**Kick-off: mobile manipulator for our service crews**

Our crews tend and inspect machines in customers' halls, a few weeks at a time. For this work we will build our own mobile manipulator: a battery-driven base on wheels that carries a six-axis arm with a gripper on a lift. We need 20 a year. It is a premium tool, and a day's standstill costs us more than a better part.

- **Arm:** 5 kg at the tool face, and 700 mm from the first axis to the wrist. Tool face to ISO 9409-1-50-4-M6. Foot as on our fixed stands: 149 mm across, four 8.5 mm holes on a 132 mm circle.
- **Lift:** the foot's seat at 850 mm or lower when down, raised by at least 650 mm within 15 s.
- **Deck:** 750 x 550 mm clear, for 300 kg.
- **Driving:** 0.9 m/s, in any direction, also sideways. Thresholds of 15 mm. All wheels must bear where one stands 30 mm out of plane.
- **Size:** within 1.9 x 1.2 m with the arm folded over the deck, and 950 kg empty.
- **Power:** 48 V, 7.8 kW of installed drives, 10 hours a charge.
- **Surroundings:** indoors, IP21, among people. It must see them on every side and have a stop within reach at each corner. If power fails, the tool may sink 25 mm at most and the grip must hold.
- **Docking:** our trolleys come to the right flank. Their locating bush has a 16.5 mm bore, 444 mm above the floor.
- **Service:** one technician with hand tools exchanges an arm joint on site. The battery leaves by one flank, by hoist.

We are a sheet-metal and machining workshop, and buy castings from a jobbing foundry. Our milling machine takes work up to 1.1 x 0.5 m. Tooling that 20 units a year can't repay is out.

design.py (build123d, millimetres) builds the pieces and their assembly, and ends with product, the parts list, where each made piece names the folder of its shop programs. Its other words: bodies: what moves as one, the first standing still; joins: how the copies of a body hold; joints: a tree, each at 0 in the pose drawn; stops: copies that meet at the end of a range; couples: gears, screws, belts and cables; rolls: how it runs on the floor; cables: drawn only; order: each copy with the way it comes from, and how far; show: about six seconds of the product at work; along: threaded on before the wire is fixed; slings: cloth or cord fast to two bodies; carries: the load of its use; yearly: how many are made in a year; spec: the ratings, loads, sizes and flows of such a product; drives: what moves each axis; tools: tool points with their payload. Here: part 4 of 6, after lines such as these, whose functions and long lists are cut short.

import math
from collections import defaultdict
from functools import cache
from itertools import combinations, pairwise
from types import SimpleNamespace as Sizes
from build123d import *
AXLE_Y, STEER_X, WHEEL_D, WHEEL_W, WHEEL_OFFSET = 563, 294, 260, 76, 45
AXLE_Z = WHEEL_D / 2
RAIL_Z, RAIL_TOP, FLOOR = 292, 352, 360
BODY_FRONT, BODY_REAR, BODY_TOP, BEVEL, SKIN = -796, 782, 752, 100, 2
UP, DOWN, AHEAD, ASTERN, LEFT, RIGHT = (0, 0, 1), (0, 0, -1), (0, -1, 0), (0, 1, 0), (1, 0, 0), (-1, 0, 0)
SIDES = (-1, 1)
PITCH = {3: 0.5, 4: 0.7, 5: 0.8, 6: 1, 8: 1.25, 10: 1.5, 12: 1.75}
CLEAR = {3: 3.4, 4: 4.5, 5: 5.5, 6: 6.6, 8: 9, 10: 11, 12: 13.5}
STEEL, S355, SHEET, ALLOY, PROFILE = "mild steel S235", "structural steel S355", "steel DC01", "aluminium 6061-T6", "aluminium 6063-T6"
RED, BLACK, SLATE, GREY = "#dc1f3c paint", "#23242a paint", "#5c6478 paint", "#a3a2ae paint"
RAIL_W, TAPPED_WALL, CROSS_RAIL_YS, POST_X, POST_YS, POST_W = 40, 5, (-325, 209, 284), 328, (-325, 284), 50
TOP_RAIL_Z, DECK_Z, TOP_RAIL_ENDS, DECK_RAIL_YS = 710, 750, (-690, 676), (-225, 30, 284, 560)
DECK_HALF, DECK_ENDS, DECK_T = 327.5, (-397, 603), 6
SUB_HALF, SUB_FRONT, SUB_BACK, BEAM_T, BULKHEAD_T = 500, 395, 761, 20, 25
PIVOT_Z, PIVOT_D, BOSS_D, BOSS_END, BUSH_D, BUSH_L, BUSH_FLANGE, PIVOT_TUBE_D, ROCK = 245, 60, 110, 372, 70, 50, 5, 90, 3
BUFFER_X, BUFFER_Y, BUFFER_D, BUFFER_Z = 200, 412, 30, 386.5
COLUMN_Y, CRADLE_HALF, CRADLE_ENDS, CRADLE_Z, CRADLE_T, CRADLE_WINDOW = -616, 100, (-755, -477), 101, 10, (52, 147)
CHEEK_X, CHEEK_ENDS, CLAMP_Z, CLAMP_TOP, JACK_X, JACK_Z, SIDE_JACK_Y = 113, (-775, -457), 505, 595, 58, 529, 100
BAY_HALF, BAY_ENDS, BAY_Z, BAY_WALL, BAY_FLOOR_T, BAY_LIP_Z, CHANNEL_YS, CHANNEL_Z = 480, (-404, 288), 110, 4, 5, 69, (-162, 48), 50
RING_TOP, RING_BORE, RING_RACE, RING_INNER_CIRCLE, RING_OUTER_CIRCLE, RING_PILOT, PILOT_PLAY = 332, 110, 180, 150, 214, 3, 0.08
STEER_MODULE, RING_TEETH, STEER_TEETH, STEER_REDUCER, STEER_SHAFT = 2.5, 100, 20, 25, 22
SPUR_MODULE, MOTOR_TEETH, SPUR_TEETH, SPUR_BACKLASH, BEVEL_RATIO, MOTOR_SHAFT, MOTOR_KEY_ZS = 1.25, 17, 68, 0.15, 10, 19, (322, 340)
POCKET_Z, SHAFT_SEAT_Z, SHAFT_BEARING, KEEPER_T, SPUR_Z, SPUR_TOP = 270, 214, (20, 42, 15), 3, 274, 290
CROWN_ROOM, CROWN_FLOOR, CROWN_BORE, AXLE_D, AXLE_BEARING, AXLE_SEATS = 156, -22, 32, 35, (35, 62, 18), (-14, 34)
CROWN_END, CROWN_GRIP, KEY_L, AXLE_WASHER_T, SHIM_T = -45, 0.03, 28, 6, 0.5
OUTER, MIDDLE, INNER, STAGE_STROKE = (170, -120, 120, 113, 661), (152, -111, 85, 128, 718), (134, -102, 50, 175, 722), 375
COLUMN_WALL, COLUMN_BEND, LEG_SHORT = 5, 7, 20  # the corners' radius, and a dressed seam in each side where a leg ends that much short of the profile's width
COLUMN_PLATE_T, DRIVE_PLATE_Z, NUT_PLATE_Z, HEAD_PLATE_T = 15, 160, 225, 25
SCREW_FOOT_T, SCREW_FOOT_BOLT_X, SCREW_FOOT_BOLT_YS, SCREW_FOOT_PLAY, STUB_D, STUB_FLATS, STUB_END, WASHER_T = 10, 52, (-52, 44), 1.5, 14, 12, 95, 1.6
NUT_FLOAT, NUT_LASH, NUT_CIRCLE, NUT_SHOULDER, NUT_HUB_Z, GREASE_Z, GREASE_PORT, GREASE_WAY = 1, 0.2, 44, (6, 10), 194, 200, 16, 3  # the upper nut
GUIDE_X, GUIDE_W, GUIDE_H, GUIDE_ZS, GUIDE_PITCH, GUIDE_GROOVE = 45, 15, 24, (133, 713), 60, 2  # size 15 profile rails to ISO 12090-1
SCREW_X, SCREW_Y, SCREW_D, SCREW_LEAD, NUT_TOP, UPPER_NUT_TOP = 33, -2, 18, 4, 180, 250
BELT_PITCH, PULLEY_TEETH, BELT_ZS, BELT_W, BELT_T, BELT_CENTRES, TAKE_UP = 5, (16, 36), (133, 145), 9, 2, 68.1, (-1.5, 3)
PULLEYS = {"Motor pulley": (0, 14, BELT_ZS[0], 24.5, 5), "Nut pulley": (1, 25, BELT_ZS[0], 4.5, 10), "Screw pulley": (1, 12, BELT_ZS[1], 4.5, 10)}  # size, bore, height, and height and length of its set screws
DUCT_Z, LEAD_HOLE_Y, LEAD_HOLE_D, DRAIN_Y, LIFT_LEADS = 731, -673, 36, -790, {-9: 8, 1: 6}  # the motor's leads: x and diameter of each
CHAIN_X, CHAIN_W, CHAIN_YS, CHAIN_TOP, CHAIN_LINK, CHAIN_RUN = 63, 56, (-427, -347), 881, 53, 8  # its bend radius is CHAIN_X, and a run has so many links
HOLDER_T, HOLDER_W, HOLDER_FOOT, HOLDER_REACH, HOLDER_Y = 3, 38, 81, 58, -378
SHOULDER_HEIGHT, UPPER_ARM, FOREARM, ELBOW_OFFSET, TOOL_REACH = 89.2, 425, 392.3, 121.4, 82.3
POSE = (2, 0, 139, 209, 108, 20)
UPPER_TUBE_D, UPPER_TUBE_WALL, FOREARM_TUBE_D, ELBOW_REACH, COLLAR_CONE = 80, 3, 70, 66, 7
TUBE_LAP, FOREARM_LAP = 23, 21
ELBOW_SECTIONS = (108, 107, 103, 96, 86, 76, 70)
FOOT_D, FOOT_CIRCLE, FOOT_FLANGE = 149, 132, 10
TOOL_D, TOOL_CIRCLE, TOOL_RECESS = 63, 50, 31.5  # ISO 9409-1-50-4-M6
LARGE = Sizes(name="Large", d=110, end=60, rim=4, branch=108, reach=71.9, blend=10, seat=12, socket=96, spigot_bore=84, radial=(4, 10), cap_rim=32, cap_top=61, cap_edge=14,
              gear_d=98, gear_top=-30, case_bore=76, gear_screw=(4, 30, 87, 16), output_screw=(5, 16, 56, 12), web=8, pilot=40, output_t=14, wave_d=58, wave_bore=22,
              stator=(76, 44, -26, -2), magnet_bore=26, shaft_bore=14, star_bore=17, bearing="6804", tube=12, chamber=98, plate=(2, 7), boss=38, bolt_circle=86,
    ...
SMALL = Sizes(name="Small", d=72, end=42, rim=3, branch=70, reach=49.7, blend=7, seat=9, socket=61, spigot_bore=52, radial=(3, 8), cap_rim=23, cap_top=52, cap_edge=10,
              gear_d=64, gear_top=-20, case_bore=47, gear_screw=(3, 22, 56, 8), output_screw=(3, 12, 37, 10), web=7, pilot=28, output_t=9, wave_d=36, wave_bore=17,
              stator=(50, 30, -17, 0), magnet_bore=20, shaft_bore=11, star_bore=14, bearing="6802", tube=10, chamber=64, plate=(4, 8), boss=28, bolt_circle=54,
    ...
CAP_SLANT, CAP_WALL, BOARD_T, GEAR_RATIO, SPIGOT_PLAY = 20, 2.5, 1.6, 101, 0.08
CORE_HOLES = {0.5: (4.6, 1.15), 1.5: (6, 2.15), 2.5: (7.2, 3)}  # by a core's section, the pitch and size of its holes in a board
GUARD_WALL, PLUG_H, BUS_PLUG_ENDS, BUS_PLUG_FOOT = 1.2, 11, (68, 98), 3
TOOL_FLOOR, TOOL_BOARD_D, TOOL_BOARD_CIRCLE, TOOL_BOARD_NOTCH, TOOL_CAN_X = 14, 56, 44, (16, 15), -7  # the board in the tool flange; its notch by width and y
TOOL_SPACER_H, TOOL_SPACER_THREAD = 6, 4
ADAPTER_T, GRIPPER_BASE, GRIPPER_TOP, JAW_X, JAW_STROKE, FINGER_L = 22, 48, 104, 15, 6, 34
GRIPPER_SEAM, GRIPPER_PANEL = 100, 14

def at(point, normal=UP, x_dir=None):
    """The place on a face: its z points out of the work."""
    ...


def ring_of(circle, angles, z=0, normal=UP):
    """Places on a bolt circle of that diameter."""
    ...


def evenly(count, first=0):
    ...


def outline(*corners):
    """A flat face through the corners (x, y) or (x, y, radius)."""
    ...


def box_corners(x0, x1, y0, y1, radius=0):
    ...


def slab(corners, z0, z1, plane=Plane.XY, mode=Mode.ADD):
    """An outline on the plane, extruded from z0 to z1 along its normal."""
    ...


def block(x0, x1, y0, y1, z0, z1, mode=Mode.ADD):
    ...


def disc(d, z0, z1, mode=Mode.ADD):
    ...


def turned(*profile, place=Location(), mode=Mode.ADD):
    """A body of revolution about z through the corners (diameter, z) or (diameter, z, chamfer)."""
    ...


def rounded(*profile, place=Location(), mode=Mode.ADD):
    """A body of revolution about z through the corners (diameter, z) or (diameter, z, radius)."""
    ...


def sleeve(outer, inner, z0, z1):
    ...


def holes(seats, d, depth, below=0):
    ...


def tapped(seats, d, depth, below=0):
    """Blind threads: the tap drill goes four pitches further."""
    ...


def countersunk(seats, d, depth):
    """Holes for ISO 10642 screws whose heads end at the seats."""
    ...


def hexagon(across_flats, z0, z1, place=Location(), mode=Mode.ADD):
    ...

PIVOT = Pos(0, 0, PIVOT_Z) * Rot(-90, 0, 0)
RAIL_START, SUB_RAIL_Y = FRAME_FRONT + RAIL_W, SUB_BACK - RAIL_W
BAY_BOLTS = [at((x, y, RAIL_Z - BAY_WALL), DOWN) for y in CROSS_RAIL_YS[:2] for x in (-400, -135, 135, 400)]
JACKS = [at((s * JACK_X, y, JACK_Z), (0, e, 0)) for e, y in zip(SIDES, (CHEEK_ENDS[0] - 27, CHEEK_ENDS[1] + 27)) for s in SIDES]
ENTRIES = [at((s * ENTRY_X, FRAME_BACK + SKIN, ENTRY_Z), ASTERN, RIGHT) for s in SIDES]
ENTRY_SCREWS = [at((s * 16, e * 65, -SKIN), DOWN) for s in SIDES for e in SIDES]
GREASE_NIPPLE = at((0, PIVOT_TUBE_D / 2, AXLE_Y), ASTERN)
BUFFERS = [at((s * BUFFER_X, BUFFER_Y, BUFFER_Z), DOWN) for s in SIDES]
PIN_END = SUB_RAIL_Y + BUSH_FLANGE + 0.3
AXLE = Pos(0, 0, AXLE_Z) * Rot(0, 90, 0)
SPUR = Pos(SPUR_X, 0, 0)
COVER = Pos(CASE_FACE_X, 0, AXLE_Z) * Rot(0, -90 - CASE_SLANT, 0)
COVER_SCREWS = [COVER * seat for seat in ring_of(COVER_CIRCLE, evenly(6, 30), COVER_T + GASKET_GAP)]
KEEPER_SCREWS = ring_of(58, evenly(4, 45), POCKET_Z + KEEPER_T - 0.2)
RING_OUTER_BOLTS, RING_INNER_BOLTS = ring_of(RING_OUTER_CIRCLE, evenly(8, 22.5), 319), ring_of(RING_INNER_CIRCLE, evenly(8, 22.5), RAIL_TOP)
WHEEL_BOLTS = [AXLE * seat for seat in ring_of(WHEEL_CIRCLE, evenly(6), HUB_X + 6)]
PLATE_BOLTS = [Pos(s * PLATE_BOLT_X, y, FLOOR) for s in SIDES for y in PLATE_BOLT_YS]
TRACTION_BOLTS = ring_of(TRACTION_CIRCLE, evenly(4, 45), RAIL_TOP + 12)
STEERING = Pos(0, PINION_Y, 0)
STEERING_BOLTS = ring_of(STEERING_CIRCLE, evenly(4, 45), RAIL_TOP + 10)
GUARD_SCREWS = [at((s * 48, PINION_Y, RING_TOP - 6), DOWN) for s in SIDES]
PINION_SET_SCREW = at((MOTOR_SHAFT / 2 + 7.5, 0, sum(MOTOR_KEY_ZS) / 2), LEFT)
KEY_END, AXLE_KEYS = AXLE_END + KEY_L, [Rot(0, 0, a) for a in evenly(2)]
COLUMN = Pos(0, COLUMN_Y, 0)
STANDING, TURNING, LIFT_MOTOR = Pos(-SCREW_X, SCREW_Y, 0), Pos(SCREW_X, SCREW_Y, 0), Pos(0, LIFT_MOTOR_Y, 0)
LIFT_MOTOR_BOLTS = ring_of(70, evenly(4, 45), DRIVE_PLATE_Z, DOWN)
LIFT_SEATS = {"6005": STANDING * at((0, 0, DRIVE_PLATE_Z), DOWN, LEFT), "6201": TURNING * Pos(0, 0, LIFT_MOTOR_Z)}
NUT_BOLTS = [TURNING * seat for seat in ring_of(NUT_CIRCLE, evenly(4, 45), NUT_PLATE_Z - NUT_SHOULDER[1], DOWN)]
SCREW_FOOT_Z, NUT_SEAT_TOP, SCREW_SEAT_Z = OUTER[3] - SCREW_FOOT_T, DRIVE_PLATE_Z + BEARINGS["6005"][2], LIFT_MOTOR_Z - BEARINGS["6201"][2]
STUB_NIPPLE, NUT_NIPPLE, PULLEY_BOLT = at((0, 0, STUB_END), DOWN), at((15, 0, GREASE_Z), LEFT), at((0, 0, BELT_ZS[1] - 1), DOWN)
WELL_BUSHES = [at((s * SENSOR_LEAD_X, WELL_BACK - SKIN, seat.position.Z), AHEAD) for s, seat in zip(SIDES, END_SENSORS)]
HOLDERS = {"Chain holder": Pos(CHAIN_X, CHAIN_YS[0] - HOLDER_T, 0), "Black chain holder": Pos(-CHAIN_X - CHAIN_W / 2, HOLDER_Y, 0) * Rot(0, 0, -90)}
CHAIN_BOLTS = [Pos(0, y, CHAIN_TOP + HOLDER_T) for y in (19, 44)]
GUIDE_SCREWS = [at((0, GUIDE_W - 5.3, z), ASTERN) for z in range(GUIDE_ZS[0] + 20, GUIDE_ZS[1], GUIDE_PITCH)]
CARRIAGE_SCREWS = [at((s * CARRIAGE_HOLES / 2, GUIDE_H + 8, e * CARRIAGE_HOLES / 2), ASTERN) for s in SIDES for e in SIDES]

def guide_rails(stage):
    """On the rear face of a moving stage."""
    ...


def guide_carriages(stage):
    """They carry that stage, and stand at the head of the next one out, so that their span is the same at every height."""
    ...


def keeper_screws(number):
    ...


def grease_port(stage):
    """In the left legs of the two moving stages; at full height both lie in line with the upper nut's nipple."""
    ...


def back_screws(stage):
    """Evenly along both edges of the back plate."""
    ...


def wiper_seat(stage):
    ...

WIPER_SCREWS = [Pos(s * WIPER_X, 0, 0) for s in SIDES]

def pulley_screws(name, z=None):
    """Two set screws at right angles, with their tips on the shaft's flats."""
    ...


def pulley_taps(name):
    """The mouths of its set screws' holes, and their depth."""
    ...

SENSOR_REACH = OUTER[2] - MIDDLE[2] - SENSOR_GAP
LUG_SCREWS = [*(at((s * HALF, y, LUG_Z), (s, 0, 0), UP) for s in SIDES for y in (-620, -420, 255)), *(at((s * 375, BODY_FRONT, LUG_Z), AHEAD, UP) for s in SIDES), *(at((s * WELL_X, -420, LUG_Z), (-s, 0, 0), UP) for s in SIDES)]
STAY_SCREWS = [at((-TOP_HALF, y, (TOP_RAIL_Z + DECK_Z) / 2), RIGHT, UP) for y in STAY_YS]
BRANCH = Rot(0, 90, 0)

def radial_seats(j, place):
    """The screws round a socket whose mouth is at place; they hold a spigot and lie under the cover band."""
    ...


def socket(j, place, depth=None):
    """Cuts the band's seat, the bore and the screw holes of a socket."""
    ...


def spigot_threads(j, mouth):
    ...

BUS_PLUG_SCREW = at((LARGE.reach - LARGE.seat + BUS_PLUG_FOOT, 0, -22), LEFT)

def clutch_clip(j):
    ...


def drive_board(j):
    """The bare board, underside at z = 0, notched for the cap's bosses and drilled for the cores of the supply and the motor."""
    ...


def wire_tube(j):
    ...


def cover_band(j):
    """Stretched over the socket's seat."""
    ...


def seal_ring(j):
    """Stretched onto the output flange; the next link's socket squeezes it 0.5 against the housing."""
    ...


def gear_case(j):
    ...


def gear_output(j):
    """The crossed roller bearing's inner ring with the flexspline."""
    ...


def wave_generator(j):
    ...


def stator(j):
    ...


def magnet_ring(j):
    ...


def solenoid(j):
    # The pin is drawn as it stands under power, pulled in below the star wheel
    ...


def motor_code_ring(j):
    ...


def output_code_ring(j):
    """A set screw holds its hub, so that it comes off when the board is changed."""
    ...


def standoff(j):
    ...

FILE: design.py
def make_small_clutch_clip():
    return clutch_clip(SMALL)


def make_large_drive_board():
    return drive_board(LARGE)


def make_small_drive_board():
    return drive_board(SMALL)


def make_large_wire_tube():
    return wire_tube(LARGE)


def make_small_wire_tube():
    return wire_tube(SMALL)


def make_large_cover_band():
    return cover_band(LARGE)


def make_small_cover_band():
    return cover_band(SMALL)


def make_large_seal_ring():
    return seal_ring(LARGE)


def make_small_seal_ring():
    return seal_ring(SMALL)


def make_large_gear_case():
    return gear_case(LARGE)


def make_small_gear_case():
    return gear_case(SMALL)


def make_large_gear_output():
    return gear_output(LARGE)


def make_small_gear_output():
    return gear_output(SMALL)


def make_large_wave_generator():
    return wave_generator(LARGE)


def make_small_wave_generator():
    return wave_generator(SMALL)


def make_large_stator():
    return stator(LARGE)


def make_small_stator():
    return stator(SMALL)


def make_large_magnet_ring():
    return magnet_ring(LARGE)


def make_small_magnet_ring():
    return magnet_ring(SMALL)


def make_large_solenoid():
    return solenoid(LARGE)


def make_small_solenoid():
    return solenoid(SMALL)


def make_large_motor_code_ring():
    return motor_code_ring(LARGE)


def make_small_motor_code_ring():
    return motor_code_ring(SMALL)


def make_large_output_code_ring():
    return output_code_ring(LARGE)


def make_small_output_code_ring():
    return output_code_ring(SMALL)


def make_large_standoff():
    return standoff(LARGE)


def make_small_standoff():
    return standoff(SMALL)


def guard_heights(j):
    """Where the lead guard has swung clear of the star wheel, and its mouth under the board."""
    return j.star[1] - 1.5, j.board[1] - 3


def lead_guard(j):
    """A closed duct that takes the motor's three cores from the bearing plate, out round the star wheel, to their holes in the board. Its x points outward."""
    (low, high), (knee, top), foot, bore = j.plate, guard_heights(j), j.stator[0] / 2 - 2, j.lead_hole - 1.8
    slot, spread = j.motor_core + 1, CORE_HOLES[j.cores[1]][0]
    section = lambda z, x, width, more: Plane.XY.offset(z) * outline(*box_corners(x - width / 2, x + width / 2, -width / 2 - more, width / 2 + more, 0.4 * width))
    with BuildPart() as guard:
        for wall, mode in ((GUARD_WALL, Mode.ADD), (0, Mode.SUBTRACT)):
            loft([section(high, foot, bore + 3 * wall, 0), *(section(z, j.guard_r, slot + 2 * wall, spread) for z in (knee, top))], ruled=True, mode=mode)
        turned((bore, low), (j.lead_hole - 0.1, low, 0.3), (j.lead_hole - 0.1, high), (bore, high), place=Pos(foot, 0, 0))
    return guard.part


def make_large_lead_guard():
    return lead_guard(LARGE)


def make_small_lead_guard():
    return lead_guard(SMALL)


def make_bus_plug():
    """Parts the bus in the upper arm. Its socket stands out of the elbow joint's branch, and the shoulder's long lead ends in its plug."""
    (start, end), floor, z = BUS_PLUG_ENDS, LARGE.reach - LARGE.seat, BUS_PLUG_SCREW.position.Z
    with BuildPart() as plug:
        slab(box_corners(-8, 8, -4, 4, 2), start, (start + end) / 2, Plane.YZ)
        slab(box_corners(-7, 7, -3, 3, 1.5), (start + end) / 2, end, Plane.YZ)
        slab([(floor, z - 5), (floor + BUS_PLUG_FOOT, z - 5), (floor + BUS_PLUG_FOOT, z + 5), (start + 8, -4), (start, -4), (floor, z + 9)], -5, 5, Plane.XZ)
        holes([BUS_PLUG_SCREW], CLEAR[3], BUS_PLUG_FOOT)
    return plug.part


FOOT_HEIGHT = SHOULDER_HEIGHT - LARGE.end - LARGE.rim
FOOT_BOLTS, FOOT_DOWELS = ring_of(FOOT_CIRCLE, evenly(4, 45), FOOT_FLANGE), ring_of(120, (0, 180), 0, DOWN)

def make_arm_foot():
    with BuildPart() as foot:
        turned((60, 0, 0.5), (FOOT_D, 0, 0.5), (FOOT_D, FOOT_FLANGE, 1.5), (LARGE.d, FOOT_FLANGE), (LARGE.d, FOOT_HEIGHT), (60, FOOT_HEIGHT))
        socket(LARGE, Pos(0, 0, FOOT_HEIGHT) * Rot(0, 0, POSE[0]), 18)
        holes(FOOT_BOLTS, 8.5, FOOT_FLANGE)
        holes(FOOT_DOWELS, 8, FOOT_FLANGE)
    return foot.part


TUBE_END = 2 * COLLAR_CONE - TUBE_LAP
TUBE_PINS = [at((s * (LARGE.socket / 2 - 0.5), 0, TUBE_END / 2 + 0.5), (s, 0, 0)) for s in SIDES]


def make_tube_collar():
    """Joins the upper arm's tube to a housing: bonded, and clocked by two cross pins. The socket's mouth lies at z = 0."""
    j = LARGE
    with BuildPart() as collar:
        turned((UPPER_TUBE_D - 8, 1 - j.seat), (j.socket - SPIGOT_PLAY, 1 - j.seat, 0.5), (j.socket - SPIGOT_PLAY, 0), (j.branch, 0), (j.branch, 2), (UPPER_TUBE_D + 6, COLLAR_CONE),
               (UPPER_TUBE_D + 5, 2 * COLLAR_CONE), (UPPER_TUBE_D + 0.1, 2 * COLLAR_CONE, 0.5), (UPPER_TUBE_D + 0.1, TUBE_END), (UPPER_TUBE_D - 8, TUBE_END))
        holes(radial_seats(j, Location()), j.radial[0], (j.branch - UPPER_TUBE_D) / 2 - 1, 1)
        holes(TUBE_PINS, 4, 10, -1)
    return collar.part


def make_upper_tube():
    """Its four pin holes lie in one plane, which sets the elbow's axis parallel to the shoulder's."""
    ends = (Pos(0, 0, LARGE.reach), Pos(0, 0, UPPER_ARM - LARGE.reach) * Rot(0, 180, 0))
    with BuildPart() as tube:
        sleeve(UPPER_TUBE_D, UPPER_TUBE_D - 2 * UPPER_TUBE_WALL, LARGE.reach + TUBE_END, UPPER_ARM - LARGE.reach - TUBE_END)
        holes([end * seat for end in ends for seat in TUBE_PINS], 4, 12)
    return tube.part


FOREARM_END = FOREARM - SMALL.reach
FOREARM_MOUTHS = (Pos(0, 0, ELBOW_REACH), Pos(0, 0, FOREARM_END) * Rot(0, 180, 0))


def make_forearm_tube():
    """The long spigot is bonded into the elbow and takes the bending; the screws clock it."""
    j = SMALL
    with BuildPart() as tube:
        start, end, spigot = ELBOW_REACH - FOREARM_LAP, FOREARM_END + j.seat - 1, j.socket - SPIGOT_PLAY
        turned((54, start), (spigot, start, 0.5), (spigot, ELBOW_REACH), (FOREARM_TUBE_D, ELBOW_REACH, 0.5), (FOREARM_TUBE_D, FOREARM_END, 0.5), (spigot, FOREARM_END), (spigot, end, 0.5), (54, end))
        for mouth in FOREARM_MOUTHS:
            spigot_threads(j, mouth)
    return tube.part


ELBOW_TOP = ELBOW_OFFSET - LARGE.end - LARGE.rim
ELBOW_MOUTHS, ELBOW_DEPTHS = (Pos(0, 0, ELBOW_TOP), Pos(ELBOW_REACH, 0, 0) * BRANCH), (LARGE.seat - 0.5, FOREARM_LAP + 0.5)


def elbow_body(wall=0, past=0):
    """The bend from the large socket round to the small one: circles that fan out about its inner corner."""
    corner = Pos(ELBOW_REACH - SMALL.seat, 0, ELBOW_TOP - LARGE.seat)
    inside = (corner.position.X - LARGE.branch / 2, corner.position.Z - SMALL.branch / 2)
    circles = []
    for k, d in enumerate(ELBOW_SECTIONS):
        share = k / (len(ELBOW_SECTIONS) - 1)
        circles.append(corner * Rot(0, -90 * share, 0) * Pos(-d / 2 - inside[0] * (1 - share) - inside[1] * share, 0, 0) * Wire.make_circle(d / 2 - wall))
    bend = Solid.make_loft(circles)
    ends = [mouth * Pos(0, 0, -j.seat) * Solid.make_cylinder(j.branch / 2 - wall, j.seat + past) for j, mouth in zip((LARGE, SMALL), ELBOW_MOUTHS)]
    return bend.fuse(*ends)


def make_elbow():
    with BuildPart() as elbow:
        add(elbow_body())
        add(elbow_body(8, 1), mode=Mode.SUBTRACT)
        for j, mouth, depth in zip((LARGE, SMALL), ELBOW_MOUTHS, ELBOW_DEPTHS):
            turned((0, 0), (j.socket + 1, 0), (j.socket, -0.5), (j.socket, -depth), (0, -depth), place=mouth, mode=Mode.SUBTRACT)
            turned((j.branch - 2, 0), (j.branch - 2, -j.seat), (j.branch + 4, -j.seat), (j.branch + 4, 0), place=mouth, mode=Mode.SUBTRACT)
            countersunk(radial_seats(j, mouth), j.radial[0], (j.branch - j.socket) / 2)
    return elbow.part


TOOL_LENGTH = TOOL_REACH - SMALL.end - SMALL.rim
TOOL_MOUTH, TOOL_SOCKET = Pos(0, 0, -TOOL_LENGTH) * Rot(0, 180, 0), at((0, 35, -19), ASTERN)
TOOL_BOLTS, TOOL_DOWEL = ring_of(TOOL_CIRCLE, evenly(4)), ring_of(TOOL_CIRCLE, (45,))
GRIPPER_BOLTS = ring_of(TOOL_CIRCLE, (65, 115, 245, 295), GRIPPER_BASE - 6)
TOOL_BOARD, TOOL_BOARD_SCREWS = at((0, 0, -TOOL_FLOOR - TOOL_SPACER_H), DOWN, RIGHT), ring_of(TOOL_BOARD_CIRCLE, evenly(3, 45), BOARD_T)
TOOL_SPACERS = [TOOL_BOARD * seat * Pos(0, 0, -BOARD_T - TOOL_SPACER_H) for seat in TOOL_BOARD_SCREWS]
TOOL_SUPPLY_PITCH, TOOL_SUPPLY_HOLE = CORE_HOLES[SMALL.cores[0]]


def make_tool_flange():
    """The tool's face lies at z = 0."""
    with BuildPart() as flange:
        turned((0, -TOOL_LENGTH), (SMALL.branch, -TOOL_LENGTH), (SMALL.branch, -6.5, 1), (TOOL_D, -6.5), (TOOL_D, 0, 0.5), (TOOL_RECESS, 0, 0.5), (TOOL_RECESS, -6), (0, -6))
        socket(SMALL, TOOL_MOUTH, TOOL_LENGTH - TOOL_FLOOR)
        disc(20, -TOOL_FLOOR, -6, Mode.SUBTRACT)
        tapped(TOOL_BOLTS, 6, 9)
        tapped(TOOL_SPACERS, 3, TOOL_SPACER_THREAD + 1)
        holes(TOOL_DOWEL, 6, 7)
        holes([TOOL_SOCKET], 8, 6)
    return flange.part


def make_tool_board():
    """The bare board, underside at z = 0, notched for the tool socket's plug and drilled for the cores of the supply."""
    width, y = TOOL_BOARD_NOTCH
    with BuildPart() as board:
        disc(TOOL_BOARD_D, 0, BOARD_T)
        slab(box_corners(-width / 2, width / 2, y, TOOL_BOARD_D, 1), 0, BOARD_T, mode=Mode.SUBTRACT)
        holes(TOOL_BOARD_SCREWS, 3.2, BOARD_T)
        holes([Pos(0, s * TOOL_SUPPLY_PITCH / 2, BOARD_T) for s in SIDES], TOOL_SUPPLY_HOLE, BOARD_T)
    return board.part


def make_tool_spacer():
    with BuildPart() as post:
        hexagon(5, 0, TOOL_SPACER_H)
        disc(3, -TOOL_SPACER_THREAD, 0)
        disc(3, TOOL_SPACER_H - TOOL_SPACER_THREAD, TOOL_SPACER_H, Mode.SUBTRACT)
    return post.part


def make_tool_socket():
    with BuildPart() as plug:
        turned((0, -5), (8, -5), (8, 0), (11, 0), (11, 3), (9, 3), (9, 12, 1), (0, 12))
    return plug.part


def make_dowel(d, length):
    with BuildPart() as pin:
        turned((0, 0), (d, 0, d / 10), (d, length, d / 10), (0, length))
    return pin.part


def make_gripper_adapter():
    with BuildPart() as adapter:
        turned((12, -4), (TOOL_RECESS - 0.03, -4, 0.5), (TOOL_RECESS - 0.03, 0), (TOOL_D - 1, 0, 0.5), (TOOL_D - 1, ADAPTER_T, 0.5), (TOOL_RECESS, ADAPTER_T, 0.5), (TOOL_RECESS, 8), (12, 8))
        holes([Pos(0, 0, ADAPTER_T) * seat for seat in TOOL_BOLTS], 10.5, ADAPTER_T - 9)
        holes([Pos(0, 0, 9) * seat for seat in TOOL_BOLTS], CLEAR[6], 9)
        holes([seat * Rot(180, 0, 0) for seat in TOOL_DOWEL], 6, 7)
        tapped(GRIPPER_BOLTS, 4, 12, GRIPPER_BASE - 6 - ADAPTER_T)
    return adapter.part


def make_gripper_base():
    with BuildPart() as base:
        rounded((0, ADAPTER_T - 3), (TOOL_RECESS - 0.05, ADAPTER_T - 3), (TOOL_RECESS - 0.05, ADAPTER_T), (70, ADAPTER_T, 2), (70, GRIPPER_BASE - 9), (67, GRIPPER_BASE - 9), (67, GRIPPER_BASE - 6),
                (69, GRIPPER_BASE - 6), (66, GRIPPER_BASE, 2), (0, GRIPPER_BASE))
        holes(GRIPPER_BOLTS, CLEAR[4], GRIPPER_BASE)
        holes(GRIPPER_BOLTS, 7.6, 7, -7)
    return base.part


def make_gripper_body():
    rows = [(GRIPPER_BASE, 58, 36, 12), (GRIPPER_BASE + 22, 53, 35, 9), (GRIPPER_TOP, 48, 32, 6)]
    with BuildPart() as body:
        loft([Plane.XY.offset(z) * outline(*box_corners(-w / 2, w / 2, -d / 2, d / 2, r)) for z, w, d, r in rows])
        # A sunk panel in each flank, and the seam of the end cover
        panel = [(rows[0][1] / 2 - 2.2, GRIPPER_BASE + 6), (rows[1][1] / 2 - 1.2, rows[1][0]), (rows[2][1] / 2 - 0.4, GRIPPER_SEAM - 3), (rows[0][1], GRIPPER_SEAM - 3), (rows[0][1], GRIPPER_BASE + 6)]
        for s in SIDES:
            slab([(s * x, z) for x, z in panel], -GRIPPER_PANEL / 2, GRIPPER_PANEL / 2, Plane.XZ, Mode.SUBTRACT)
        _, w, d, r = rows[2]
        block(-w, w, -d, d, GRIPPER_SEAM - 0.8, GRIPPER_SEAM, Mode.SUBTRACT)
        slab(box_corners(0.5 - w / 2, w / 2 - 0.5, 0.5 - d / 2, d / 2 - 0.5, r), GRIPPER_SEAM - 0.8, GRIPPER_SEAM)
        block(-JAW_X - 6, JAW_X + 6, -5.05, 5.05, GRIPPER_TOP - 10, GRIPPER_TOP, Mode.SUBTRACT)
        block(-JAW_X - 6, JAW_X + 6, -8.05, 8.05, GRIPPER_TOP - 10, GRIPPER_TOP - 5, Mode.SUBTRACT)
        block(-JAW_X + JAW_STROKE + 6, JAW_X - JAW_STROKE - 6, -9, 9, GRIPPER_TOP - 5, GRIPPER_TOP)
        disc(18.1, GRIPPER_BASE + 6, GRIPPER_TOP - 14, Mode.SUBTRACT)
        disc(5.06, GRIPPER_TOP - 14, GRIPPER_TOP - 10, Mode.SUBTRACT)
    return body.part


def make_gripper_rotor():
    with BuildPart() as rotor:
        disc(18, GRIPPER_BASE + 6.05, GRIPPER_TOP - 14.05)
        disc(5, GRIPPER_TOP - 15, GRIPPER_TOP - 5.5)
    return rotor.part


FINGER_SEAT = Pos(JAW_X + 2, 0, GRIPPER_TOP + 8)


def make_gripper_jaw():
    with BuildPart() as jaw:
        block(JAW_X - 6, JAW_X + 6, -8, 8, GRIPPER_TOP - 9.95, GRIPPER_TOP - 5.05)
        block(JAW_X - 6, JAW_X + 6, -5, 5, GRIPPER_TOP - 6, GRIPPER_TOP + 3)
        block(-2, JAW_X, 3, 8, GRIPPER_TOP - 9.95, GRIPPER_TOP - 5.05)
        block(JAW_X - 6, JAW_X + 6, -8, -2.8, GRIPPER_TOP - 10, GRIPPER_TOP - 5.05, Mode.SUBTRACT)
        holes([FINGER_SEAT], 3, 8, 5)
    return jaw.part


def make_finger():
    z = GRIPPER_TOP + 3
    with BuildPart() as finger:
        slab([(JAW_X + 6, z), (JAW_X + 6, z + 5), (JAW_X - 2, z + 5, 1.6), (JAW_X - 2, z + 16), (JAW_X - 5.5, z + FINGER_L, 1), (JAW_X - 9, z + FINGER_L), (JAW_X - 9, z)], -5, 5, Plane.XZ)
        holes([FINGER_SEAT], CLEAR[3], 5)
    return finger.part


# ---------------------------------------------------------------- parts list and order of assembly

PIECES, PLACES, BODIES = {}, defaultdict(list), defaultdict(list, frame=[])
JOINS, JOINTS, COUPLES, STOPS, DRIVES, CABLES = [], [], [], [], [], []
STANDARDS = {"Cap screw": "ISO4762", "Button screw": "ISO7380", "Sunk screw": "ISO10642", "Set screw": "ISO4026", "Hex bolt": "ISO4017"}


def made(material, finish, *names, folder=None):
    for name in names:
        PIECES[name] = {"folder": folder or name.lower().replace(" ", "_"), "material": material, "finish": finish}


def bought(what, parts, material="steel"):
    """A bought unit: for each of its parts the finish, the grams and any threads."""
    for name, (finish, grams, *threads) in parts.items():
        PIECES[name] = {"bought": what, "material": material, "finish": finish, "grams": grams, **({"threads": threads} if threads else {})}


def point(place, local=(0, 0, 0)):
    return [round(v, 4) for v in (place * Pos(*local)).position]


def heading(place, local=UP):
    return [round(v, 6) for v in (place * Pos(*local)).position - place.position]


def threads(seats, d, depth, below=0, male=False, pitch=None):
    return [{"male": male, "d": d, "pitch": pitch or PITCH[d], "from": point(s, (0, 0, -below)), "to": point(s, (0, 0, -below - depth))} for s in seats]


def hinge(name, on, moves, place, **more):
    JOINTS.append({"name": name, "type": "hinge", "on": on, "moves": moves, "at": point(place), "axis": heading(place), **more})


def cable(d, *route, finish="black rubber"):
    """A cable along straight runs with bends of three diameters or more. A body's name in the route carries the points after it."""
    body, points = "frame", []
    for item in route:
        body = item if isinstance(item, str) else body
        points += [] if isinstance(item, str) else [(body, Vector(*item))]
    ways = [(b[1] - a[1]).normalized() for a, b in zip(points, points[1:])]
    through = [(*points[0], ways[0])]
    for (body, corner), before, after in zip(points[1:], ways, ways[1:]):
        reach = 3.1 * d * math.tan(math.radians(before.get_angle(after) / 2))
        through += [(body, corner - before * reach, before), (body, corner + after * reach, after)] if reach > 0.1 else [(body, corner, after)]
    through.append((*points[-1], ways[-1]))
    CABLES.append({"d": d, "finish": finish, "through": [[body, [round(v, 2) for v in p], [round(v, 4) for v in way]] for body, p, way in through]})


class Bench:
    """A group that is built step by step. Places and ways are given in its own frame."""

    def __init__(self, name, frame=Location(), body="frame"):
        self.name, self.frame, self.body, self.steps = name, frame, body, []

    def place(self, piece, where=Location(), body=None, **joins):
        PLACES[piece].append(self.frame * where)
        copy = f"{piece}-{len(PLACES[piece])}"
        BODIES[body or self.body].append(copy)
        JOINS.extend([copy, other, kind] for kind, others in joins.items() for other in ([others] if isinstance(others, str) else others))
        return copy

    def step(self, copies, way=UP, travel=100, **more):
        self.steps.append({"put": copies, **(more or {"from": heading(self.frame, way), "travel": travel})} if self.steps else {"put": copies})

    def fit(self, piece, where=Location(), way=UP, travel=100, body=None, path=None, **joins):
        self.step([copy := self.place(piece, where, body, **joins)], way, travel, **({"path": path} if path else {}))
        return copy

    def fit_all(self, piece, seats, travel=30, body=None, path=None, **joins):
        """Copies that each come along their own z."""
        batches = defaultdict(list)
        for seat in seats:
            batches[tuple(heading(seat))].append(self.place(piece, seat, body, **joins))
        for way, copies in batches.items():
            self.step(copies, way, travel, **({"path": path} if path else {}))
        return [copy for copies in batches.values() for copy in copies]

    def screws(self, kind, d, length, seats, body=None, path=None):
        """Every screw that has no lock nut goes in with medium threadlocker."""
        PIECES[name := f"{kind} M{d}x{length}"] = {"bought": f"{STANDARDS[kind]} M{d}x{length}"}
        return self.fit_all(name, seats, length + 5, body, path)

    def clinch_nuts(self, d, seats, below, sheet):
        """Pressed into the back of a sheet, which lies that far below the screws' seats."""
        PIECES[name := f"Clinch nut M{d}"] = {"bought": f"CLINCH M{d}"}
        self.fit_all(name, [seat * at((0, 0, -below), DOWN) for seat in seats], 8, press=sheet)

    def bearing(self, number, where, way, turns, stands, shaft=None, seat=None):
        """Both rings of a ball bearing, the inner on the body that turns."""
        for ring in ("inner", "outer"):
            PIECES.setdefault(f"Bearing {number} {ring}", {"bought": f"BEARING {number}"})
        rings = [self.place(f"Bearing {number} {ring}", where, body, press=other or []) for ring, body, other in (("inner", turns, shaft), ("outer", stands, seat))]
        self.step(rings, way)
        return rings

    def mount(self, group, way=UP, travel=100, **more):
        self.steps.append({"group": group.name, "steps": group.steps})
        self.steps.append({"put": [f"@{group.name}"], **(more or {"from": heading(self.frame, way), "travel": travel} if len(self.steps) > 1 else {})})


def copies(name, piece):
    return [place * piece for place in PLACES[name]]


robot = Bench("robot")


# ---------------------------------------------------------------- frames

made(STEEL, BLACK, "Floor plate", "Right rail", "Left rail", "Front rail", "Cross rail", "Cradle rail", "Post", "Right top rail", "Left top rail", "Deck rail", "Lug", "Rear plate", "Rear side rail", "Rear rail",
     "Cradle end", "Cradle side", "Cradle rib", "Cradle floor", "Cheek", "Clamp plate", "Jack boss", "Bay floor", "Channel", "Channel end", "Guide bar", "Thread sleeve", "Pin plate", "Wall stay")
made(S355, BLACK, "Bulkhead", "Pivot boss", "Pivot tube", "Stop arm", "Rear beam")
made(SHEET, BLACK, "Well wall", "Rear wall")
made(STEEL, RED, "Bay wall", "Bay end", "Bay lug")
made(STEEL, "zinc steel", "Thrust washer")
made("free-cutting steel 11SMnPb30", "blackened steel", "Jack pad")
made("alloy steel 42CrMo4", "steel", "Pivot pin")
made("phosphor bronze", "bronze", "Pivot bush")
made(PROFILE, "#3c3e48 paint", "Right bumper", "Left bumper", "Front bumper", "Rear bumper")
made("PA12", "black plastic", "Corner cap", "Corner plug")
PIECES["Pivot pin"]["threads"] = threads([Pos(0, 0, PIN_END + 19)], 35, 17, male=True, pitch=1.5)
bought("self-locking shaft nut M35 x 1.5", {"Pivot nut": ("zinc steel", 85, *threads([Pos(0, 0, 11)], 35, 11, pitch=1.5))})
bought("grease nipple DIN 71412 A, M6", {"Grease nipple": ("zinc steel", 3, *threads([Location()], 6, 5.5, male=True))})
bought("rubber buffer 30 x 15 with M8 stud", {"Buffer": ("black rubber", 22, *threads([Location()], 8, 12, male=True))}, "rubber NR")
bought("split cable entry frame IP54 for a 36 x 112 cut-out, with ten slit grommets and M5 inserts", {"Cable entry": ("black plastic", 130, *threads(ENTRY_SCREWS, 5, 12, SKIN))}, "PA6-GF30")
bought("ribbed plug for a tube of 50 x 40 x 5", {"Tube plug": ("black plastic", 7)}, "LDPE")

# The main frame is MIG welded upside down on the floor plate, then turned over for the posts. Nothing is machined on it.
floor_plate = robot.fit("Floor plate")
side_rails = [robot.fit(piece, way=DOWN, weld=floor_plate) for piece in ("Right rail", "Left rail")]
front_rail = robot.fit("Front rail", way=DOWN, weld=floor_plate)
cross_rails = [robot.fit("Cross rail", Pos(0, y, 0), DOWN, weld=[floor_plate, *side_rails]) for y in CROSS_RAIL_YS]
for rail, seats in zip(cross_rails, (BAY_BOLTS[:4], BAY_BOLTS[4:])):
    robot.fit_all("Thread sleeve", [seat * Pos(0, 0, -BAY_WALL) for seat in seats], weld=rail)
cradle = Bench("cradle")
cradle_floor = cradle.fit("Cradle floor")
cradle_sides = [cradle.fit("Cradle side", Pos(s * (CRADLE_HALF - CRADLE_T / 2), 0, 0), (s, 0, 0), weld=cradle_floor) for s in SIDES]
for y, way in ((CRADLE_ENDS[0], AHEAD), (CRADLE_ENDS[1] - CRADLE_T, ASTERN)):
    cradle.fit("Cradle end", Pos(0, y, 0), way, weld=[*cradle_sides, floor_plate])
robot.mount(cradle, DOWN, 300)
for s, side in zip(SIDES, cradle_sides):
    rail = robot.fit("Cradle rail", Pos(s * (CRADLE_HALF + RAIL_W / 2), 0, 0), DOWN, 260, weld=[floor_plate, front_rail, cross_rails[0], side])
    for y in (COLUMN_Y - 105, COLUMN_Y + 105):
        robot.fit("Cradle rib", Pos(0, y, 0) * Rot(0, 0, 90 - 90 * s), DOWN, 200, weld=[side, rail])
# Boss and bulkhead are welded and bored as a group of their own; the seams that then join it to the frame stop 50 short of the boss.
pivot_seat = Bench("pivot seat")
bulkhead = pivot_seat.fit("Bulkhead", weld=[cross_rails[2], floor_plate])
pivot_boss = pivot_seat.fit("Pivot boss", PIVOT, ASTERN, weld=bulkhead)
robot.mount(pivot_seat, ASTERN)
cheeks = [robot.fit("Cheek", Pos(0, COLUMN_Y, 0) * Rot(0, 0, 90 - 90 * s) * Pos(0, -COLUMN_Y, 0), weld=floor_plate) for s in SIDES]
for e, y, seats in zip(SIDES, CHEEK_ENDS, (JACKS[:2], JACKS[2:])):
    clamp = robot.fit("Clamp plate", Pos(0, y, 0) * Rot(0, 0, 90 + 90 * e), (0, e, 0), weld=cheeks)
    robot.fit_all("Jack boss", seats, weld=clamp)
robot.fit_all("Lug", [seat * Pos(0, 0, -SKIN) for seat in LUG_SCREWS], 1, weld=floor_plate)
well_wall = robot.fit("Well wall", weld=floor_plate)
robot.fit("Pin plate", weld=floor_plate)
top_rails, rear_posts = [], []
for s, piece in zip(SIDES, ("Right top rail", "Left top rail")):
    posts = [robot.fit("Post", Pos(s * POST_X, y, 0), weld=floor_plate) for y in POST_YS]
    top_rails.append(robot.fit(piece, weld=posts))
    rear_posts.append(posts[1])
robot.fit("Rear wall", way=ASTERN, travel=420, weld=[bulkhead, *rear_posts])  # stitch welded
for s in SIDES:
    robot.fit("Stop arm", Pos(s * BUFFER_X, 0, 0), ASTERN, weld=bulkhead)
for y in DECK_RAIL_YS:
    robot.fit("Deck rail", Pos(0, y, 0), weld=top_rails)
robot.fit_all("Wall stay", [seat * Pos(0, 0, -SKIN) for seat in STAY_SCREWS], weld=top_rails[0])
robot.fit_all("Cable bush", WELL_BUSHES, 15, press=well_wall)
for s, rail in zip(SIDES, top_rails):
    robot.fit_all("Tube plug", [at((s * POST_X, TOP_RAIL_ENDS[1], (TOP_RAIL_Z + DECK_Z) / 2), ASTERN, RIGHT)], press=rail)
robot.fit_all("Cable entry", ENTRIES)
robot.screws("Button screw", 5, 10, [entry * seat for entry in ENTRIES for seat in ENTRY_SCREWS])
robot.fit("Pivot pin", PIVOT, AHEAD, 470, press=pivot_boss)  # shrunk in cold, as the frame fits no press
buffers = robot.fit_all("Buffer", BUFFERS, 20)

subframe = Bench("subframe", body="rear axle")
pivot_tube = subframe.fit("Pivot tube", PIVOT)
beams = [subframe.fit("Rear beam", Pos(0, y, 0), way, weld=pivot_tube) for y, way in ((SUB_FRONT, AHEAD), (SUB_RAIL_Y - BEAM_T, ASTERN))]
rear_sides = [subframe.fit("Rear side rail", Pos((s - 1) * (SUB_HALF - RAIL_W / 2), 0, 0), (s, 0, 0), weld=beams) for s in SIDES]
rear_rail = subframe.fit("Rear rail", way=ASTERN, weld=rear_sides)
rear_plate = subframe.fit("Rear plate", weld=[*beams, *rear_sides, rear_rail])
subframe.fit("Pivot bush", PIVOT * Pos(0, 0, BOSS_END + BUSH_FLANGE), AHEAD, press=pivot_tube)
subframe.fit("Pivot bush", PIVOT * Pos(0, 0, SUB_RAIL_Y) * Rot(180, 0, 0), ASTERN, press=pivot_tube)
subframe.fit_all("Grease nipple", [PIVOT * GREASE_NIPPLE])
robot.mount(subframe, ASTERN, 420)
robot.fit("Thrust washer", PIVOT, ASTERN)
robot.fit("Pivot nut", PIVOT * Pos(0, 0, PIN_END + 6), ASTERN)
# The ground turns the rear axle, so that all four wheels bear; its buffers yield a little beyond this range
hinge("rear axle", "frame", "rear axle", PIVOT * Pos(0, 0, AXLE_Y), range=[-ROCK, ROCK], holds_by="load")
STOPS.extend({"joint": "rear axle", "at": -s * ROCK, "between": [rear_plate, buffer]} for s, buffer in zip(SIDES, buffers))


# ---------------------------------------------------------------- wheel modules

made("cast iron", BLACK, "Gear case")
made(STEEL, BLACK, "Case cover")
made(S355, BLACK, "Module plate")
made(S355, "steel", "Keeper ring")
made("PA12", "black plastic", "Pinion guard")
made(STEEL, "zinc steel", "Shaft washer")
made(S355, "zinc steel", "Axle washer")
made("rubber NBR", "black rubber", "Case gasket")
made("alloy steel 42CrMo4", "steel", "Axle", "Steering pinion", "Spur wheel", "Motor pinion")
made("free-cutting steel 11SMnPb30", "steel", "Bearing spacer", "Axle spacer")
bought(f"parallel key DIN 6885 AB 10 x 8 x {KEY_L}", {"Axle key": ("steel", 17)})
bought(f"shim ring DIN 988, {CROWN_BORE} x 45 x {SHIM_T}", {"Crown shim": ("steel", 3)})
bought(f"shim ring DIN 988, {SHAFT_BEARING[0]} x 28 x {SHIM_T}", {"Pinion shim": ("steel", 1.2)})
bought("parallel key DIN 6885 A 6 x 6 x 14", {"Spur key": ("steel", 4)})
bought("taper roller bearing 32007, 35 x 62 x 18", {"Axle cone": ("steel", 140), "Axle cup": ("steel", 90)})
bought("taper roller bearing 32004, 20 x 42 x 15", {"Shaft cone": ("steel", 62), "Shaft cup": ("steel", 38)})
bought("shaft seal 45 x 62 x 8", {"Shaft seal": ("black rubber", 12)}, "rubber NBR")
# The bevel set is a matched crown wheel and pinion shaft without a case; its teeth are not drawn
bought(f"spiral bevel reducer set {BEVEL_RATIO}:1, module 2.5", {"Crown wheel": ("steel", 1800), "Bevel pinion": ("steel", 260, *threads([Pos(0, 0, SPUR_TOP)], 6, 16.5, 0.5))})
bought("sealed slewing ring bearing, 100 outer teeth of module 2.5", {"Slewing outer ring": ("blackened steel", 4600), "Slewing inner ring": ("blackened steel", 4000, *threads(RING_INNER_BOLTS, 8, 25, RAIL_TOP - RING_TOP - RING_PILOT))})
bought("servo motor 48 V 1200 W, 3000 rpm, 3.8 Nm, with keyed shaft, spring brake and encoder", {"Traction motor": (BLACK, 7000), "Traction rotor": ("steel", 2600)})
bought(f"servo motor 48 V 500 W, 3000 rpm, with spring brake, planetary reducer {STEER_REDUCER}:1 and multi-turn absolute encoder", {
    "Steering motor": (BLACK, 4700), "Steering output": ("steel", 1500, *threads([at((0, 0, 299), DOWN)], 6, 16.5, 0.5))})
bought(f"drive wheel {WHEEL_D} x {WHEEL_W}, polyurethane cast on an iron centre", {"Wheel rim": ("#3a3c44 paint", 5300), "Tyre": ("#a8977a rubber", 1600)}, "cast iron")
PIECES["Tyre"]["material"] = "TPU"

MODULES = {"front right": (-1, -1, 0, "frame"), "front left": (1, -1, 0, "frame"), "rear right": (-1, 1, -90, "rear axle"), "rear left": (1, 1, 90, "rear axle")}
TYRES = []


def module_frame(name):
    """The module's plate: its +y points at the steering pinion."""
    side, end, turn, _ = MODULES[name]
    return Pos(side * STEER_X, end * AXLE_Y, 0) * Rot(0, 0, turn)


def taper_bearing(bench, kind, where, way, turns, stands, seat, shaft=()):
    """The cone's small end lies at where."""
    cone = bench.place(f"{kind} cone", where, turns, press=shaft)
    bench.step([cone, bench.place(f"{kind} cup", where, stands, press=seat)], way)
    return cone


def wheel_module(name):
    side, end, turn, chassis = MODULES[name]
    swivel, wheel, upright, rotor, pinion = (f"{name} {part}" for part in ("steering", "wheel", "bevel shaft", "rotor", "pinion"))
    case_frame = Pos(side * STEER_X, end * AXLE_Y, 0) * Rot(0, 0, 90 - 90 * side)
    case = Bench(f"{name} gear case", case_frame, swivel)
    housing_copy = case.fit("Gear case")
    cones = [taper_bearing(case, "Axle", AXLE * Pos(0, 0, AXLE_SEATS[1]), LEFT, wheel, swivel, housing_copy)]
    case.fit("Axle spacer", AXLE, RIGHT, 130, wheel)
    cones.append(taper_bearing(case, "Axle", AXLE * at((0, 0, AXLE_SEATS[0] + AXLE_BEARING[2]), DOWN), RIGHT, wheel, swivel, housing_copy))
    case.fit("Shaft seal", AXLE, LEFT, press=housing_copy)
    axle = case.fit("Axle", AXLE, LEFT, 150, wheel, press=cones)
    case.fit("Crown shim", AXLE * Pos(0, 0, AXLE_SEATS[0]), RIGHT, body=wheel)
    crown = case.fit("Crown wheel", AXLE, RIGHT, body=wheel, press=axle)
    case.step([case.place("Axle key", AXLE * key, wheel) for key in AXLE_KEYS], RIGHT)
    case.fit("Axle washer", AXLE * Pos(0, 0, CROWN_END - AXLE_WASHER_T), RIGHT, body=wheel)
    case.screws("Cap screw", 12, 30, [AXLE * at((0, 0, CROWN_END - AXLE_WASHER_T), DOWN)], wheel)

    shaft = Bench(upright, case_frame * SPUR, upright)
    bevel = shaft.fit("Bevel pinion")
    shaft.fit("Pinion shim", Pos(0, 0, SHAFT_SEAT_Z))
    taper_bearing(shaft, "Shaft", Pos(0, 0, SHAFT_SEAT_Z), UP, upright, swivel, housing_copy, bevel)
    shaft.fit("Bearing spacer")
    taper_bearing(shaft, "Shaft", at((0, 0, POCKET_Z), DOWN), UP, upright, swivel, housing_copy, bevel)
    shaft.fit("Spur key", way=LEFT)
    case.mount(shaft, UP, 130)
    case.fit("Keeper ring", SPUR)
    case.screws("Sunk screw", 4, 12, [SPUR * seat for seat in KEEPER_SCREWS])
    spur = case.fit("Spur wheel", SPUR, body=upright)
    case.fit("Shaft washer", SPUR * Pos(0, 0, SPUR_TOP), body=upright)
    case.screws("Cap screw", 6, 16, [SPUR * Pos(0, 0, SPUR_TOP + 2)], upright)
    for piece in ("Case gasket", "Case cover"):
        case.fit(piece, COVER, heading(COVER), 60)
    case.screws("Cap screw", 6, 16, COVER_SCREWS)
    ring = case.place("Slewing outer ring")
    case.step([ring, case.place("Slewing inner ring", body=chassis)])
    case.screws("Cap screw", 8, 35, RING_OUTER_BOLTS)
    rim, tyre = case.place("Wheel rim", AXLE, wheel), case.place("Tyre", AXLE, wheel)
    case.step([rim, tyre], LEFT)
    case.screws("Hex bolt", 10, 16, WHEEL_BOLTS, wheel)

    module = Bench(f"{name} module", module_frame(name), chassis)
    module.mount(case)
    module.fit("Module plate")
    module.screws("Cap screw", 8, 40, RING_INNER_BOLTS)
    traction = Bench(f"{name} traction drive", case_frame, rotor)
    motor = [traction.place("Traction motor", case_frame.inverse() * module.frame, chassis), traction.place("Traction rotor")]
    traction.step(motor)
    motor_pinion = traction.fit("Motor pinion", way=DOWN, press=motor[1])
    traction.screws("Set screw", 5, 5, [PINION_SET_SCREW])
    module.mount(traction, UP, 120)
    module.screws("Cap screw", 8, 25, TRACTION_BOLTS)
    steering = Bench(f"{name} steering drive", module.frame * STEERING, pinion)
    servo = [steering.place("Steering motor", body=chassis), steering.place("Steering output")]
    steering.step(servo)
    steering_pinion = steering.fit("Steering pinion", way=DOWN)
    steering.fit("Shaft washer", Pos(0, 0, 297), DOWN)
    steering.screws("Cap screw", 6, 16, [at((0, 0, 297), DOWN)])
    module.mount(steering, UP, 120)
    module.screws("Cap screw", 6, 25, [STEERING * seat for seat in STEERING_BOLTS])
    module.fit("Pinion guard", way=DOWN)
    module.screws("Cap screw", 5, 12, GUARD_SCREWS)

    hinge(swivel, chassis, swivel, case_frame * Pos(0, 0, 315))
    hinge(pinion, chassis, pinion, module.frame * STEERING * Pos(0, 0, 315))
    hinge(wheel, swivel, wheel, at(point(case_frame, (WHEEL_OFFSET, 0, AXLE_Z)), LEFT))
    hinge(upright, swivel, upright, case_frame * SPUR * Pos(0, 0, 250))
    hinge(rotor, swivel, rotor, case_frame * Pos(0, 0, 330))
    COUPLES.append({"follows": pinion, "drive": swivel, "ratio": -RING_TEETH / STEER_TEETH, "between": [steering_pinion, ring]})
    COUPLES.append({"follows": upright, "drive": wheel, "ratio": side * BEVEL_RATIO, "between": [bevel, crown], "unit": True})
    COUPLES.append({"follows": rotor, "drive": upright, "ratio": -SPUR_TEETH / MOTOR_TEETH, "between": [motor_pinion, spur]})
    DRIVES.append({"joint": swivel, "by": servo, "rated": 170, "peak": 400, "speed": 144, "brake": True})
    DRIVES.append({"joint": wheel, "by": motor, "rated": 135, "peak": 340, "speed": 441, "brake": True, "with": swivel})
    TYRES.append([wheel, tyre])
    return module


for name, (*_, chassis) in MODULES.items():
    robot.mount(wheel_module(name), DOWN, 450)
    robot.screws("Cap screw", 10, 25, [module_frame(name) * seat for seat in PLATE_BOLTS], chassis)


# ---------------------------------------------------------------- lift

made("aluminium 5052-H32", "aluminium", "Outer profile", "Middle profile", "Inner profile", "Outer side", "Middle side", "Inner side")
made(ALLOY, "aluminium", "Outer back", "Middle back", "Inner back", "Foot plate", "Drive plate", "Nut plate", "Head plate")
made(ALLOY, "#33353f paint", "Arm plate", "Apron")
made(STEEL, "zinc steel", "Stop washer", "Nut keeper", "Screw keeper", "Screw foot")
made("aluminium 5052-H32", GREY, "Chain holder")
made("aluminium 5052-H32", BLACK, "Black chain holder")
bought(f"profile rail guide size {GUIDE_W}, {GUIDE_ZS[1] - GUIDE_ZS[0]} long, with preloaded ball carriages", {
    "Guide rail": ("steel", 840), "Guide carriage": ("steel", 150, *threads(CARRIAGE_SCREWS, 4, 5.5, 8))})
bought("wiper strip 106 x 20 x 4, felt on a tapped steel carrier", {"Wiper": ("#55585f plastic", 45, *threads(WIPER_SCREWS, 4, 3.9, COLUMN_WALL - 0.2))})
bought(f"lead screw Tr{SCREW_D} x {SCREW_LEAD}, right hand, with driven bronze nut and safety nut, ends machined and drilled for grease", {
    "Turning nut": ("bronze", 150, *threads([Pos(0, 0, NUT_TOP)], 25, NUT_TOP - NUT_SEAT_TOP + 2, male=True, pitch=1.5)),
    "Standing screw": ("steel", 790, *threads([STUB_NIPPLE], 12, SCREW_FOOT_Z + 2 - STUB_END, male=True), *threads([STUB_NIPPLE], 6, 8), *threads([Pos(0, 0, NUT_TOP + STAGE_STROKE)], 6, 17))})
bought(f"lead screw Tr{SCREW_D} x {SCREW_LEAD}, left hand, with flanged bronze nut, its grease port and safety nut, ends machined", {
    "Flange nut": ("bronze", 390, *threads([NUT_NIPPLE], 6, 5.5)), "Turning screw": ("steel", 830, *threads([Pos(0, 0, UPPER_NUT_TOP + STAGE_STROKE)], 6, 17), *threads([PULLEY_BOLT], 6, 13.5, 0.5))})
bought("self-locking shaft nut M25 x 1.5", {"Bearing nut": ("zinc steel", 28, *threads([Pos(0, 0, 7)], 25, 7, pitch=1.5))})
bought(f"shoulder screw ISO 7379, {NUT_SHOULDER[0]} x {NUT_SHOULDER[1]}, M5", {"Shoulder screw": ("blackened steel", 6, *threads([Location()], 5, 9.5, NUT_SHOULDER[1], male=True))})
bought(f"blanking plug for a {GREASE_PORT} mm hole", {"Port plug": ("black rubber", 1.5)}, "rubber NBR")
PIECES.update({"Thin nut M12": {"bought": "ISO4035 M12"}, "Washer M8": {"bought": "ISO7089 M8"}})

for (name, (size, bore, *_)), grams in zip(PULLEYS.items(), (25, 60, 75)):
    mouths, depth = pulley_taps(name)
    bought(f"timing pulley HTD 5M, {PULLEY_TEETH[size]} teeth, bore {bore}, {'plain' if size else 'flanged'}", {name: ("aluminium", grams, *threads(mouths, 4, depth))}, "aluminium")
bought("timing belt HTD 270-5M-9", {"Belt": ("black rubber", 7)}, "rubber CR")
bought("servo motor 48 V 400 W, 1.27 Nm, with tapped flange, long shaft, brake and encoder", {
    "Lift motor": (BLACK, 1400, *threads(LIFT_MOTOR_BOLTS, 5, 8, COLUMN_PLATE_T)), "Lift rotor": ("steel", 480)})
bought("inductive end sensor M12, flush, factor 1 (4 mm on aluminium as on steel), 24 V, normally open", {"End sensor": ("nickel", 30, *threads([Location()], 12, SENSOR_REACH, male=True, pitch=1))}, "brass")
bought(f"energy chain {CHAIN_W} x 80, radius {CHAIN_X}, with both end brackets", {
    name: ("#2c2f3a plastic", grams, *threads([holder * seat for seat in CHAIN_BOLTS], 5, 6, HOLDER_T)) for name, grams, holder in zip(("Chain bracket", "Energy chain"), (80, 1800), HOLDERS.values())}, "PA6-GF30")
bought("keyed plug and socket IP67, 48 V 20 A with a bus pair", {"Arm plug": ("black plastic", 20)}, "PA6-GF30")
bought(f"split sealing grommet for two cables and a {LEAD_HOLE_D} mm hole", {"Column gland": ("black rubber", 14)}, "rubber EPDM")
bought("cable gland M16 x 1.5, for cables of 5 to 10", {"Deck gland": ("black plastic", 7, *threads([Location()], 16, DECK_T + 2, male=True, pitch=1.5))}, "PA6")


def hang_on_guides(bench, stage):
    """Screws a back plate's two rails into their grooves and runs the carriages on from the top."""
    rails = guide_rails(stage)
    bench.step([bench.place("Guide rail", rail) for rail in rails], ASTERN)
    bench.screws("Cap screw", 4, 20, [rail * seat for rail in rails for seat in GUIDE_SCREWS])
    for pair in (guide_carriages(stage)[:2], guide_carriages(stage)[2:]):
        bench.step([bench.place("Guide carriage", seat, "lift stage" if stage is INNER else "frame") for seat in pair], UP, 220)


def close_stage(name, stage, body, screws):
    """Slides a profile on from the front and screws it to its plates."""
    shell, middle = Bench(f"{name} profile", COLUMN, body), Pos(0, 0, sum(stage[3:]) / 2)
    profile = shell.fit(f"{name} profile")
    for s in SIDES:
        shell.fit(f"{name} side", middle * Rot(0, 90 - 90 * s, 0) * middle.inverse(), ASTERN, weld=profile)
    if stage is not INNER:
        shell.fit("Wiper", wiper_seat(stage), ASTERN)
        shell.screws("Sunk screw", 4, 8, [wiper_seat(stage) * seat for seat in WIPER_SCREWS])
    if stage is MIDDLE:
        shell.fit_all("Port plug", [grease_port(stage)], press=profile)
    column.mount(shell, AHEAD, 260)
    column.screws("Sunk screw", 5, 12, screws + back_screws(stage), body)
    return profile


# The drive is built on its plate; each stage is then closed round it, the innermost first, and its carriages are tightened as they stand on their rails.
column = Bench("column", COLUMN, "lift stage")
drive_plate = column.fit("Drive plate")
lift_drive = Bench("lift motor", COLUMN * LIFT_MOTOR, "lift rotor")
lift_motor = [lift_drive.place("Lift motor", body="lift stage"), lift_drive.place("Lift rotor")]
lift_drive.step(lift_motor)
motor_pulley = lift_drive.fit("Motor pulley", Pos(0, 0, BELT_ZS[0]), DOWN)
lift_drive.screws("Set screw", 4, 5, pulley_screws("Motor pulley"))
column.mount(lift_drive)
column.screws("Cap screw", 5, 22, [LIFT_MOTOR * seat for seat in LIFT_MOTOR_BOLTS])
screw_bearing = column.bearing("6201", TURNING * Pos(0, 0, SCREW_SEAT_Z), UP, "lift screw", "lift stage", seat=drive_plate)
nut_bearing = column.bearing("6005", STANDING * Pos(0, 0, DRIVE_PLATE_Z), DOWN, "lift nut", "lift stage", seat=drive_plate)
for piece, (number, seat) in zip(("Nut keeper", "Screw keeper"), LIFT_SEATS.items()):
    column.fit_all(piece, [seat])
    column.screws("Button screw", 5, 12, [seat * screw for screw in keeper_screws(number)])
lower_screw = [column.place("Standing screw", STANDING, "frame"), column.place("Turning nut", STANDING, "lift nut", press=nut_bearing[0])]
column.step(lower_screw, DOWN, 450)
column.fit("Bearing nut", STANDING * Pos(0, 0, NUT_SEAT_TOP), travel=400, body="lift nut")
upper_screw = [column.place("Turning screw", TURNING, "lift screw", press=screw_bearing[0]), column.place("Flange nut", TURNING, "lift head")]
nut_group = Bench("nut plate", COLUMN, "lift head")
nut_group.step(upper_screw)
nut_group.fit_all("Grease nipple", [TURNING * NUT_NIPPLE])
nut_group.fit("Nut plate", travel=420)
nut_group.fit_all("Shoulder screw", NUT_BOLTS)
column.mount(nut_group, UP, 420)
stop_washers = []
